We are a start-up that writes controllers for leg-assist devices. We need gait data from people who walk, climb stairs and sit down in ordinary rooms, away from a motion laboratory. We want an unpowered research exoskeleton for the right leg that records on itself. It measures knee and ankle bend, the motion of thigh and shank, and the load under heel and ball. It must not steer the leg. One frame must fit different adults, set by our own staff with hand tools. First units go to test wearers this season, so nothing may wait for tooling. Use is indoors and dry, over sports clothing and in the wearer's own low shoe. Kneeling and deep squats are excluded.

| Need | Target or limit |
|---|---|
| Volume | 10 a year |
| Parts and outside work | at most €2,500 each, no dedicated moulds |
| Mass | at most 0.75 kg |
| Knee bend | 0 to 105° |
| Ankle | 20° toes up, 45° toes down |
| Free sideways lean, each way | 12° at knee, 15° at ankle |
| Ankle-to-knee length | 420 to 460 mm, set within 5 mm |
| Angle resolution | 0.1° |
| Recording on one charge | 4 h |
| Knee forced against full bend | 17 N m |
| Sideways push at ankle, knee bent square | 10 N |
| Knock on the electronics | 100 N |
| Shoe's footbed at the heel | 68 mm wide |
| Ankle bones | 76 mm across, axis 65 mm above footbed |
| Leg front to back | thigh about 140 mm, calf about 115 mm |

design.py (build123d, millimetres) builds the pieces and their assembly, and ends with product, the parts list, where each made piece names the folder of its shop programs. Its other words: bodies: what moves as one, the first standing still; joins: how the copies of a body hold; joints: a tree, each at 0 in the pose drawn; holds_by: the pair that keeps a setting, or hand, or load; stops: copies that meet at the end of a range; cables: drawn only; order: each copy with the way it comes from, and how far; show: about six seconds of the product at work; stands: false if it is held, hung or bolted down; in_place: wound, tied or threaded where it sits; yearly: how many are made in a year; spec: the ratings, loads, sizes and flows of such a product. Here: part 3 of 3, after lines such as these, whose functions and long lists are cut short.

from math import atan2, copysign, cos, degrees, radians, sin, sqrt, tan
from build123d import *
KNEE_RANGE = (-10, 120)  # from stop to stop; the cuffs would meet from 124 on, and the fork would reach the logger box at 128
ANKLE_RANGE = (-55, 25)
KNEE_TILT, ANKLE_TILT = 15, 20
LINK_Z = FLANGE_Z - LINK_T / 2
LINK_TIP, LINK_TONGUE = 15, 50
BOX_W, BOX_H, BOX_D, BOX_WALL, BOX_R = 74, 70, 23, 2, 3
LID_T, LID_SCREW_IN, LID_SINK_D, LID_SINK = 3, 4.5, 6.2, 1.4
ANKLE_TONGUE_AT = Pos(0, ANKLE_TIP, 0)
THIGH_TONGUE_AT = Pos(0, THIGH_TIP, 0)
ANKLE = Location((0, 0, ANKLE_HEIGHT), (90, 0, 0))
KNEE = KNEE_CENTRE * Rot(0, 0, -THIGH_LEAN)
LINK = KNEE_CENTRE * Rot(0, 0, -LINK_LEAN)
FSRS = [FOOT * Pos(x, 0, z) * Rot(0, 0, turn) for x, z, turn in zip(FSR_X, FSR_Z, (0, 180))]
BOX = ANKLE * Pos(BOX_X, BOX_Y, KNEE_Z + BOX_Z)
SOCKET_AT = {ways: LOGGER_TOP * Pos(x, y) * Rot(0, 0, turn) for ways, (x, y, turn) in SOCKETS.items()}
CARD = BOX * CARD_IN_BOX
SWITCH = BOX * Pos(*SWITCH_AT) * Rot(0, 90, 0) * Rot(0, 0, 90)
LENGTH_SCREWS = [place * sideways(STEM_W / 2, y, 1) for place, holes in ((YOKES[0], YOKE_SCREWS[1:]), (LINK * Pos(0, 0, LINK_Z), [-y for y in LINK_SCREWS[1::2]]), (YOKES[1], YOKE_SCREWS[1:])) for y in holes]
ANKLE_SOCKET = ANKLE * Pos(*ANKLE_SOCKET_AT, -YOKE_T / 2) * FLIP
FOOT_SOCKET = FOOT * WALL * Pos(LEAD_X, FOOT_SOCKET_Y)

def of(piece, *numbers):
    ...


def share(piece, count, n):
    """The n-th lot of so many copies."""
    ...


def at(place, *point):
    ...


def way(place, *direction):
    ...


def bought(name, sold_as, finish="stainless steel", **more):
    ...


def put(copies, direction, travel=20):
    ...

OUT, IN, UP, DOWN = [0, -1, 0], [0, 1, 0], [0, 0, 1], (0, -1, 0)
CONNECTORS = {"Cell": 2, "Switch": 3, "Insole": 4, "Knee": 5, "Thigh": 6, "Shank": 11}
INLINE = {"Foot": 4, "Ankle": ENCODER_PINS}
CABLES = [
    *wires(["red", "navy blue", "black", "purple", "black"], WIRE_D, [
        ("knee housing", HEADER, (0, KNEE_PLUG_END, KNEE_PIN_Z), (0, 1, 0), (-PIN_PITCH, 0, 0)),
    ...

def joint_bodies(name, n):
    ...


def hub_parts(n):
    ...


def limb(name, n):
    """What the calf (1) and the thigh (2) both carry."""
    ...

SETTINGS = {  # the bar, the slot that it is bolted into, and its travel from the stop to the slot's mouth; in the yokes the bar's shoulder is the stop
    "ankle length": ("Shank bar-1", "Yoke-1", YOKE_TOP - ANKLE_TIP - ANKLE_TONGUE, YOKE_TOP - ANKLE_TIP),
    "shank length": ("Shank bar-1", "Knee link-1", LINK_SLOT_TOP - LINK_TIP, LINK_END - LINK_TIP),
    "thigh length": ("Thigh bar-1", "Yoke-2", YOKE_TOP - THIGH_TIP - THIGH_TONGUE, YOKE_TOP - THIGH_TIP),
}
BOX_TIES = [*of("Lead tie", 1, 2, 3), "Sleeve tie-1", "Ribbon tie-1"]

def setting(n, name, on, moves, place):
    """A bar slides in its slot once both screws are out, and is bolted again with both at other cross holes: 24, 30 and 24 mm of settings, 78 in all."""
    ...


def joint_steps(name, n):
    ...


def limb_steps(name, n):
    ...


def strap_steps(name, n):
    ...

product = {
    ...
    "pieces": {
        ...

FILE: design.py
        **bought("Circlip", "shaft circlip with inverted lugs AV 15 x 1, groove 14.3 x 1.1", "blackened steel", material="spring steel", grams=0.7, flexible=True),
        **bought("Spacer", "round spacer M2 x 3, bore 2.2, outside 4, nylon", "natural white nylon", material="pa6", grams=0.03),
        **bought("Force sensor", "force-sensing resistor, 39.6 mm square", "dark grey plastic", material="PET", grams=1.2, flexible=True),
        **bought("Buckle socket", "side-release buckle 25 mm, acetal, black", "black plastic", material="pom", grams=3.2),
        **bought("Buckle plug", "side-release buckle 25 mm, acetal, black", "black plastic", material="pom", grams=2.8),
        **bought("Strap slide", "three-bar slide 25 mm, acetal, black", "black plastic", material="pom", grams=1.7),
        **bought("Bar tie", "cable tie 2.5 x 100, nylon, 80 N", "white plastic", material="pa66", grams=0.3, flexible=True),
        **bought("Stem tie", "cable tie 2.5 x 100, nylon, 80 N", "white plastic", material="pa66", grams=0.3, flexible=True),
        **bought("Loop tie", "cable tie 2.5 x 100, nylon, 80 N", "white plastic", material="pa66", grams=0.1, flexible=True),
        **{k: v for name in ("Lead", "Sleeve", "Ribbon", "Foot") for k, v in bought(f"{name} tie", "cable tie 2.5 x 100, nylon, 80 N, black", "black plastic", material="pa66", grams=0.15, flexible=True).items()},
        **{k: v for name in ("Calf", "Thigh") for k, v in bought(f"{name} tape", "PVC insulating tape 19 mm, black", "black plastic", material="PVC", grams=0.7, flexible=True).items()},
        **bought("Harness tape", "PVC insulating tape 15 mm, black", "black plastic", material="PVC", grams=0.3, flexible=True),
        **bought("Sensor tape", "PVC insulating tape 15 mm, black", "black plastic", material="PVC", grams=0.2, flexible=True),
        **bought("Foot tape", "PVC insulating tape 15 mm, black", "black plastic", material="PVC", grams=0.1, flexible=True),
        **bought("Lead staking", "two-part polyurethane resin for staking wires, clear", "clear", material="resin", grams=0.45),
        **bought("Cell", "lithium polymer pouch cell 602030, 3.7 V, 0.3 Ah, with protection board", "silver foil", material="foil pouch, lithium polymer", grams=7.7),
        **bought("Cell tape", "double-sided foam tape 0.5 mm", "white foam", material="foam", grams=0.05),
        **{k: v for name, ways in CONNECTORS.items() for k, v in (
            bought(f"{name} socket", f"JST GH socket, {ways} ways, side entry, 1 A", "natural white nylon", material="pa6", grams=0.1 + 0.03 * ways)
            | bought(f"{name} plug", f"JST GH plug, {ways} ways, keyed, 1 A", "white plastic", material="pbt", grams=0.02 * ways)).items()},
        **{k: v for name, ways in INLINE.items() for k, v in (
            bought(f"{name} socket", f"wire-to-wire socket for JST GH, {ways} ways, keyed, 1 A", "natural white nylon", material="pa66", grams=0.1 + 0.04 * ways)
            | bought(f"{name} plug", f"JST GH plug, {ways} ways, keyed, 1 A", "white plastic", material="pbt", grams=0.02 * ways)).items()},
        **bought("Card socket", "micro-SD card socket, push-push", material="stainless steel 304", grams=0.4),
        **bought("Memory card", "micro-SD card 16 GB", "black plastic", material="epoxy", grams=0.25),
        **bought("Ankle header", "pin header 1x5, 2.54 mm pitch, right angle", "black plastic", material="pbt", grams=0.35),
        **bought("Encoder header", "pin header 1x5, 2.54 mm pitch, right angle, polarised, with friction lock", "black plastic", material="pa66", grams=0.6),
        **bought("Encoder plug", "crimp plug 1x5, 2.54 mm pitch, with polarising ribs and locking ramp", "black plastic", material="pa66", grams=0.8),
        **bought("Switch body", "slide switch SPDT, 11.6 x 4, 2.5 mm travel, lever 4", "black plastic", material="zinc steel", grams=0.51),
        **bought("Switch lever", "slide switch SPDT, 11.6 x 4, 2.5 mm travel, lever 4", "black plastic", material="pom", grams=0.04),
    },
    "bodies": {
        "foot": ["Foot piece-1", *hub_parts(1)],
        **joint_bodies("ankle", 1),
        "shank": ["Shank bar-1", *limb("Calf", 1), *of("Bar tie", 1, 2), *of("Loop tie", 1, 2), *BOX_TIES, "Harness tape-1",
                  "Logger mount-1", "Logger box-1", "Logger lid-1", "Logger board-1", *of("Mount washer", 1, 2), *of("Mount screw", 1, 2),
                  *share("Lid insert", 4, 1), *share("Lid screw", 4, 1), *share("Board insert", 4, 1), *share("Board screw", 4, 1), "Cell-1", "Cell tape-1", "Card socket-1", "Memory card-1", "Switch body-1",
                  *(f"{name} {half}-1" for name in CONNECTORS for half in ("socket", "plug"))],
        "switch lever": ["Switch lever-1"],  # the switch hangs on its leads and the loop ties on their cables, not on the shank itself
        "knee link": ["Knee link-1", *share("Link screw", 4, 1), *hub_parts(2)],
        **joint_bodies("knee", 2),
        "thigh": ["Thigh bar-1", *limb("Thigh", 2), "Sensor tape-1"],
        **{f"length screw {k}": of("Length screw", k) for k in range(1, len(LENGTH_SCREWS) + 1)},
    },
    "joins": [
        ["Insole-1", "Foot piece-1", "glue"],  # on peelable double-sided tape, so that it can be changed with its sensors
        ["Foot insert-1", "Foot piece-1", "glue"], *([pad, "Foot piece-1", "glue"] for pad in of("Ankle pad", 1, 2)),
        ["Foot screw-1", "Hub-1", "glue"],  # medium thread lock, which the joints' other screws and the length screws get too, after the trial fitting
        *(join for n in (1, 2) for join in (
            [f"Sensor sheath-{n}", "Insole-1", "glue"], [f"Force sensor-{n}", f"Sensor sheath-{n}", "glue"],
            [f"Magnet-{n}", f"Hub-{n}", "glue"], [f"Dowel-{n}", f"Hub-{n}", "press"], [f"Circlip-{n}", f"Hub-{n}", "snap"], [f"Bar tie-{n}", "Shank bar-1", "tie"],
            *([pin, f"Yoke-{n}", "press"] for pin in share("Arm dowel", 4, n)))),
        *([f"Pivot bush-{n}", f"Fork arm-{n}", "press"] for n in (1, 2, 3, 4)),
        ["Calf pad-1", "Calf band-1", "glue"], ["Thigh pad-1", "Thigh band-1", "glue"],
        *([tape, bar, "glue"] for name, bar in (("Calf", "Shank bar-1"), ("Thigh", "Thigh bar-1")) for tape in of(f"{name} tape", 1, 2)),
        ["Stem tie-1", "Yoke-2", "tie"], *([tie, "Logger box-1", "tie"] for tie in BOX_TIES), ["Harness tape-1", "Shank bar-1", "glue"], ["Sensor tape-1", "Thigh bar-1", "glue"],
        *([f"{kind} insert-{n}", "Logger box-1", "press"] for kind in ("Lid", "Board") for n in (1, 2, 3, 4)),  # knurled, and melted in with a hot tip
        ["Cell tape-1", "Logger box-1", "glue"], ["Cell-1", "Cell tape-1", "glue"],
        *(join for name in CONNECTORS for join in ([f"{name} socket-1", "Logger board-1", "solder"], [f"{name} plug-1", f"{name} socket-1", "press"])),  # the plugs latch
        ["Card socket-1", "Logger board-1", "solder"], ["Memory card-1", "Card socket-1", "press"],  # the socket's catch and contact springs hold the card
        ["Ankle header-1", "Encoder board-1", "solder"], ["Encoder header-1", "Encoder board-2", "solder"], ["Encoder plug-1", "Encoder header-1", "snap"],
        ["Lead staking-1", "Encoder board-1", "glue"], ["Ankle socket-1", "Yoke-1", "glue"], *([pin, "Housing-2", "press"] for pin in of("Stop pin", 1, 2)),
        ["Foot socket-1", "Foot piece-1", "glue"], ["Foot tape-1", "Foot piece-1", "glue"], ["Foot tie-1", "Foot piece-1", "tie"],  # the socket lies on peelable tape; the tie takes the pull
        *([f"{name} plug-1", f"{name} socket-1", "press"] for name in INLINE),  # these latch too
    ],

    # Nothing is driven: the hinges' load is the wearer's leg, which moves all four. The knee runs between its stops, and the leg ends the other ranges
    "joints": [
        {"name": "ankle", "type": "hinge", "on": "foot", "moves": "ankle housing", "at": at(ANKLE), "axis": IN, "range": list(ANKLE_RANGE), "holds_by": "load"},
        {"name": "ankle tilt", "type": "hinge", "on": "ankle housing", "moves": "ankle fork", "at": at(ANKLE), "axis": way(ANKLE, 1, 0, 0), "range": [-ANKLE_TILT, ANKLE_TILT], "holds_by": "load"},
        *setting(1, "ankle length", "ankle fork", "shank", ANKLE * ANKLE_TONGUE_AT),
        *setting(2, "shank length", "shank", "knee link", LINK * Pos(0, -LINK_TIP, LINK_Z)),
        {"name": "knee", "type": "hinge", "on": "knee link", "moves": "knee housing", "at": at(KNEE), "axis": OUT, "range": list(KNEE_RANGE), "holds_by": "load"},
        {"name": "knee tilt", "type": "hinge", "on": "knee housing", "moves": "knee fork", "at": at(KNEE), "axis": way(KNEE, 1, 0, 0), "range": [-KNEE_TILT, KNEE_TILT], "holds_by": "load"},
        *setting(3, "thigh length", "knee fork", "thigh", KNEE * THIGH_TONGUE_AT),
        {"name": "power switch", "type": "slide", "on": "shank", "moves": "switch lever", "at": at(SWITCH, 0, 0, 2.5), "axis": way(SWITCH, 1, 0, 0), "range": [0, 2.5], "holds_by": ["Switch lever-1", "Switch body-1"]},
    ],
    "stops": [*({"joint": name, "at": stop, "between": [bar, slot]} for name, (bar, slot, stop, mouth) in SETTINGS.items()),
              *({"joint": "knee", "at": angle, "between": [pin, "Knee link-1"]} for angle, pin in zip(KNEE_RANGE, of("Stop pin", 2, 1)))],
    "cables": CABLES,
    "order": [
        *joint_steps("ankle", 1), *joint_steps("knee", 2),
        {"group": "logger board", "steps": [{"put": ["Logger board-1"]}, put([*(f"{name} socket-1" for name in CONNECTORS), "Card socket-1"], OUT, 6), put("Cell plug-1", way(SOCKET_AT[2], *DOWN), 5)]},
        {"group": "box", "steps": [{"put": ["Logger box-1"]}, put([*share("Lid insert", 4, 1), *share("Board insert", 4, 1)], OUT)]},
        {"group": "shank", "steps": [
            {"put": ["Shank bar-1"]}, *limb_steps("Calf", 1), put("Logger mount-1", OUT), put("@box", OUT), put(of("Mount washer", 1, 2), OUT, 25), put(of("Mount screw", 1, 2), OUT, 55),
            put("Cell tape-1", OUT), put("Cell-1", OUT), put("@logger board", OUT), put(share("Board screw", 4, 1), OUT),
            *(put(f"{name} plug-1", way(SOCKET_AT[ways], *DOWN), 14) for name, ways in CONNECTORS.items() if name != "Cell"),
            {"put": BOX_TIES, "in_place": "tied"}, put("Memory card-1", way(CARD, *DOWN)), put("Logger lid-1", OUT), put(share("Lid screw", 4, 1), OUT)]},
        {"group": "thigh", "steps": [{"put": ["Thigh bar-1"]}, *limb_steps("Thigh", 2), put("Sensor tape-1", way(KNEE, -1, 0, 0))]},
        *({"group": f"sensor {n}", "steps": [{"put": of("Sensor sheath", n)}, put(of("Force sensor", n), way(FSRS[n - 1], 1, 0, 0), 50)]} for n in (1, 2)),
        {"group": "insole", "steps": [{"put": ["Insole-1"]}, *(put(f"@sensor {n}", [0, 0, -1], 5) for n in (1, 2))]},
        {"put": ["Foot piece-1"]}, put("Foot insert-1", IN, 10), put("@ankle joint", OUT), put("Foot screw-1", IN, 16), put("@insole", UP, 90),
        put("Ankle pad-1", IN, 10), put("Ankle pad-2", OUT, 10),  # the outer pad covers the foot screw
        *(step for n, (group, place) in enumerate((("@shank", ANKLE), ("@knee joint", LINK), ("@thigh", KNEE)), 1) for step in (
            put(group, way(place, 0, 1, 0), 50), put(share("Length screw", 2, n), way(LENGTH_SCREWS[2 * n - 1], 0, 0, 1), 30))),
        put("Ankle plug-1", way(ANKLE_SOCKET, *DOWN), 5), put("Foot socket-1", way(FOOT_SOCKET, 0, 0, 1), 5), {"put": ["Foot tie-1"], "in_place": "tied"},
        put("Foot plug-1", way(FOOT_SOCKET, *DOWN), 5), put("Foot tape-1", way(FOOT_SOCKET, 0, 0, 1), 5),
        *strap_steps("Calf", 1), *strap_steps("Thigh", 2),
        put(["Switch body-1", "Switch lever-1"], [1, 0, 0]),
        {"put": [*of("Bar tie", 1, 2), "Stem tie-1", *of("Loop tie", 1, 2)], "in_place": "tied"}, {"put": ["Harness tape-1"], "in_place": "wound"},
    ],
    "show": [
        {"move": {"power switch": 2.5}, "seconds": 0.3},
        {"move": {"ankle": -14, "knee": 5}, "seconds": 0.6},
        {"move": {"ankle": 6, "knee": 20}, "seconds": 0.6},
        {"move": {"ankle": 16, "knee": 62}, "seconds": 0.7},
        {"move": {"ankle": 0, "knee": 8, "ankle tilt": 12, "knee tilt": -10}, "seconds": 0.8},
        {"move": {"ankle tilt": -10, "knee tilt": 10}, "seconds": 0.7},
        {"move": {"ankle": 18, "knee": 118, "ankle tilt": 0, "knee tilt": 10}, "seconds": 1.3},
        {"move": {"ankle": 0, "knee": 0, "knee tilt": 0}, "seconds": 1.2},
    ],
    "spec": {"grams": 620, "volts": 3.7, "watts": 0.22, "run_hours": 4,
             "loads": [{"on": "Logger lid-1", "newtons": 100, "way": IN, "at": at(BOX, BOX_W / 2 - LID_SCREW_IN, 0, BOX_D + LID_T)},  # a knock against a door frame
                       {"joint": "knee", "newton_metres": 17}]},  # 100 N at the thigh cuff, with the knee on its stop
}
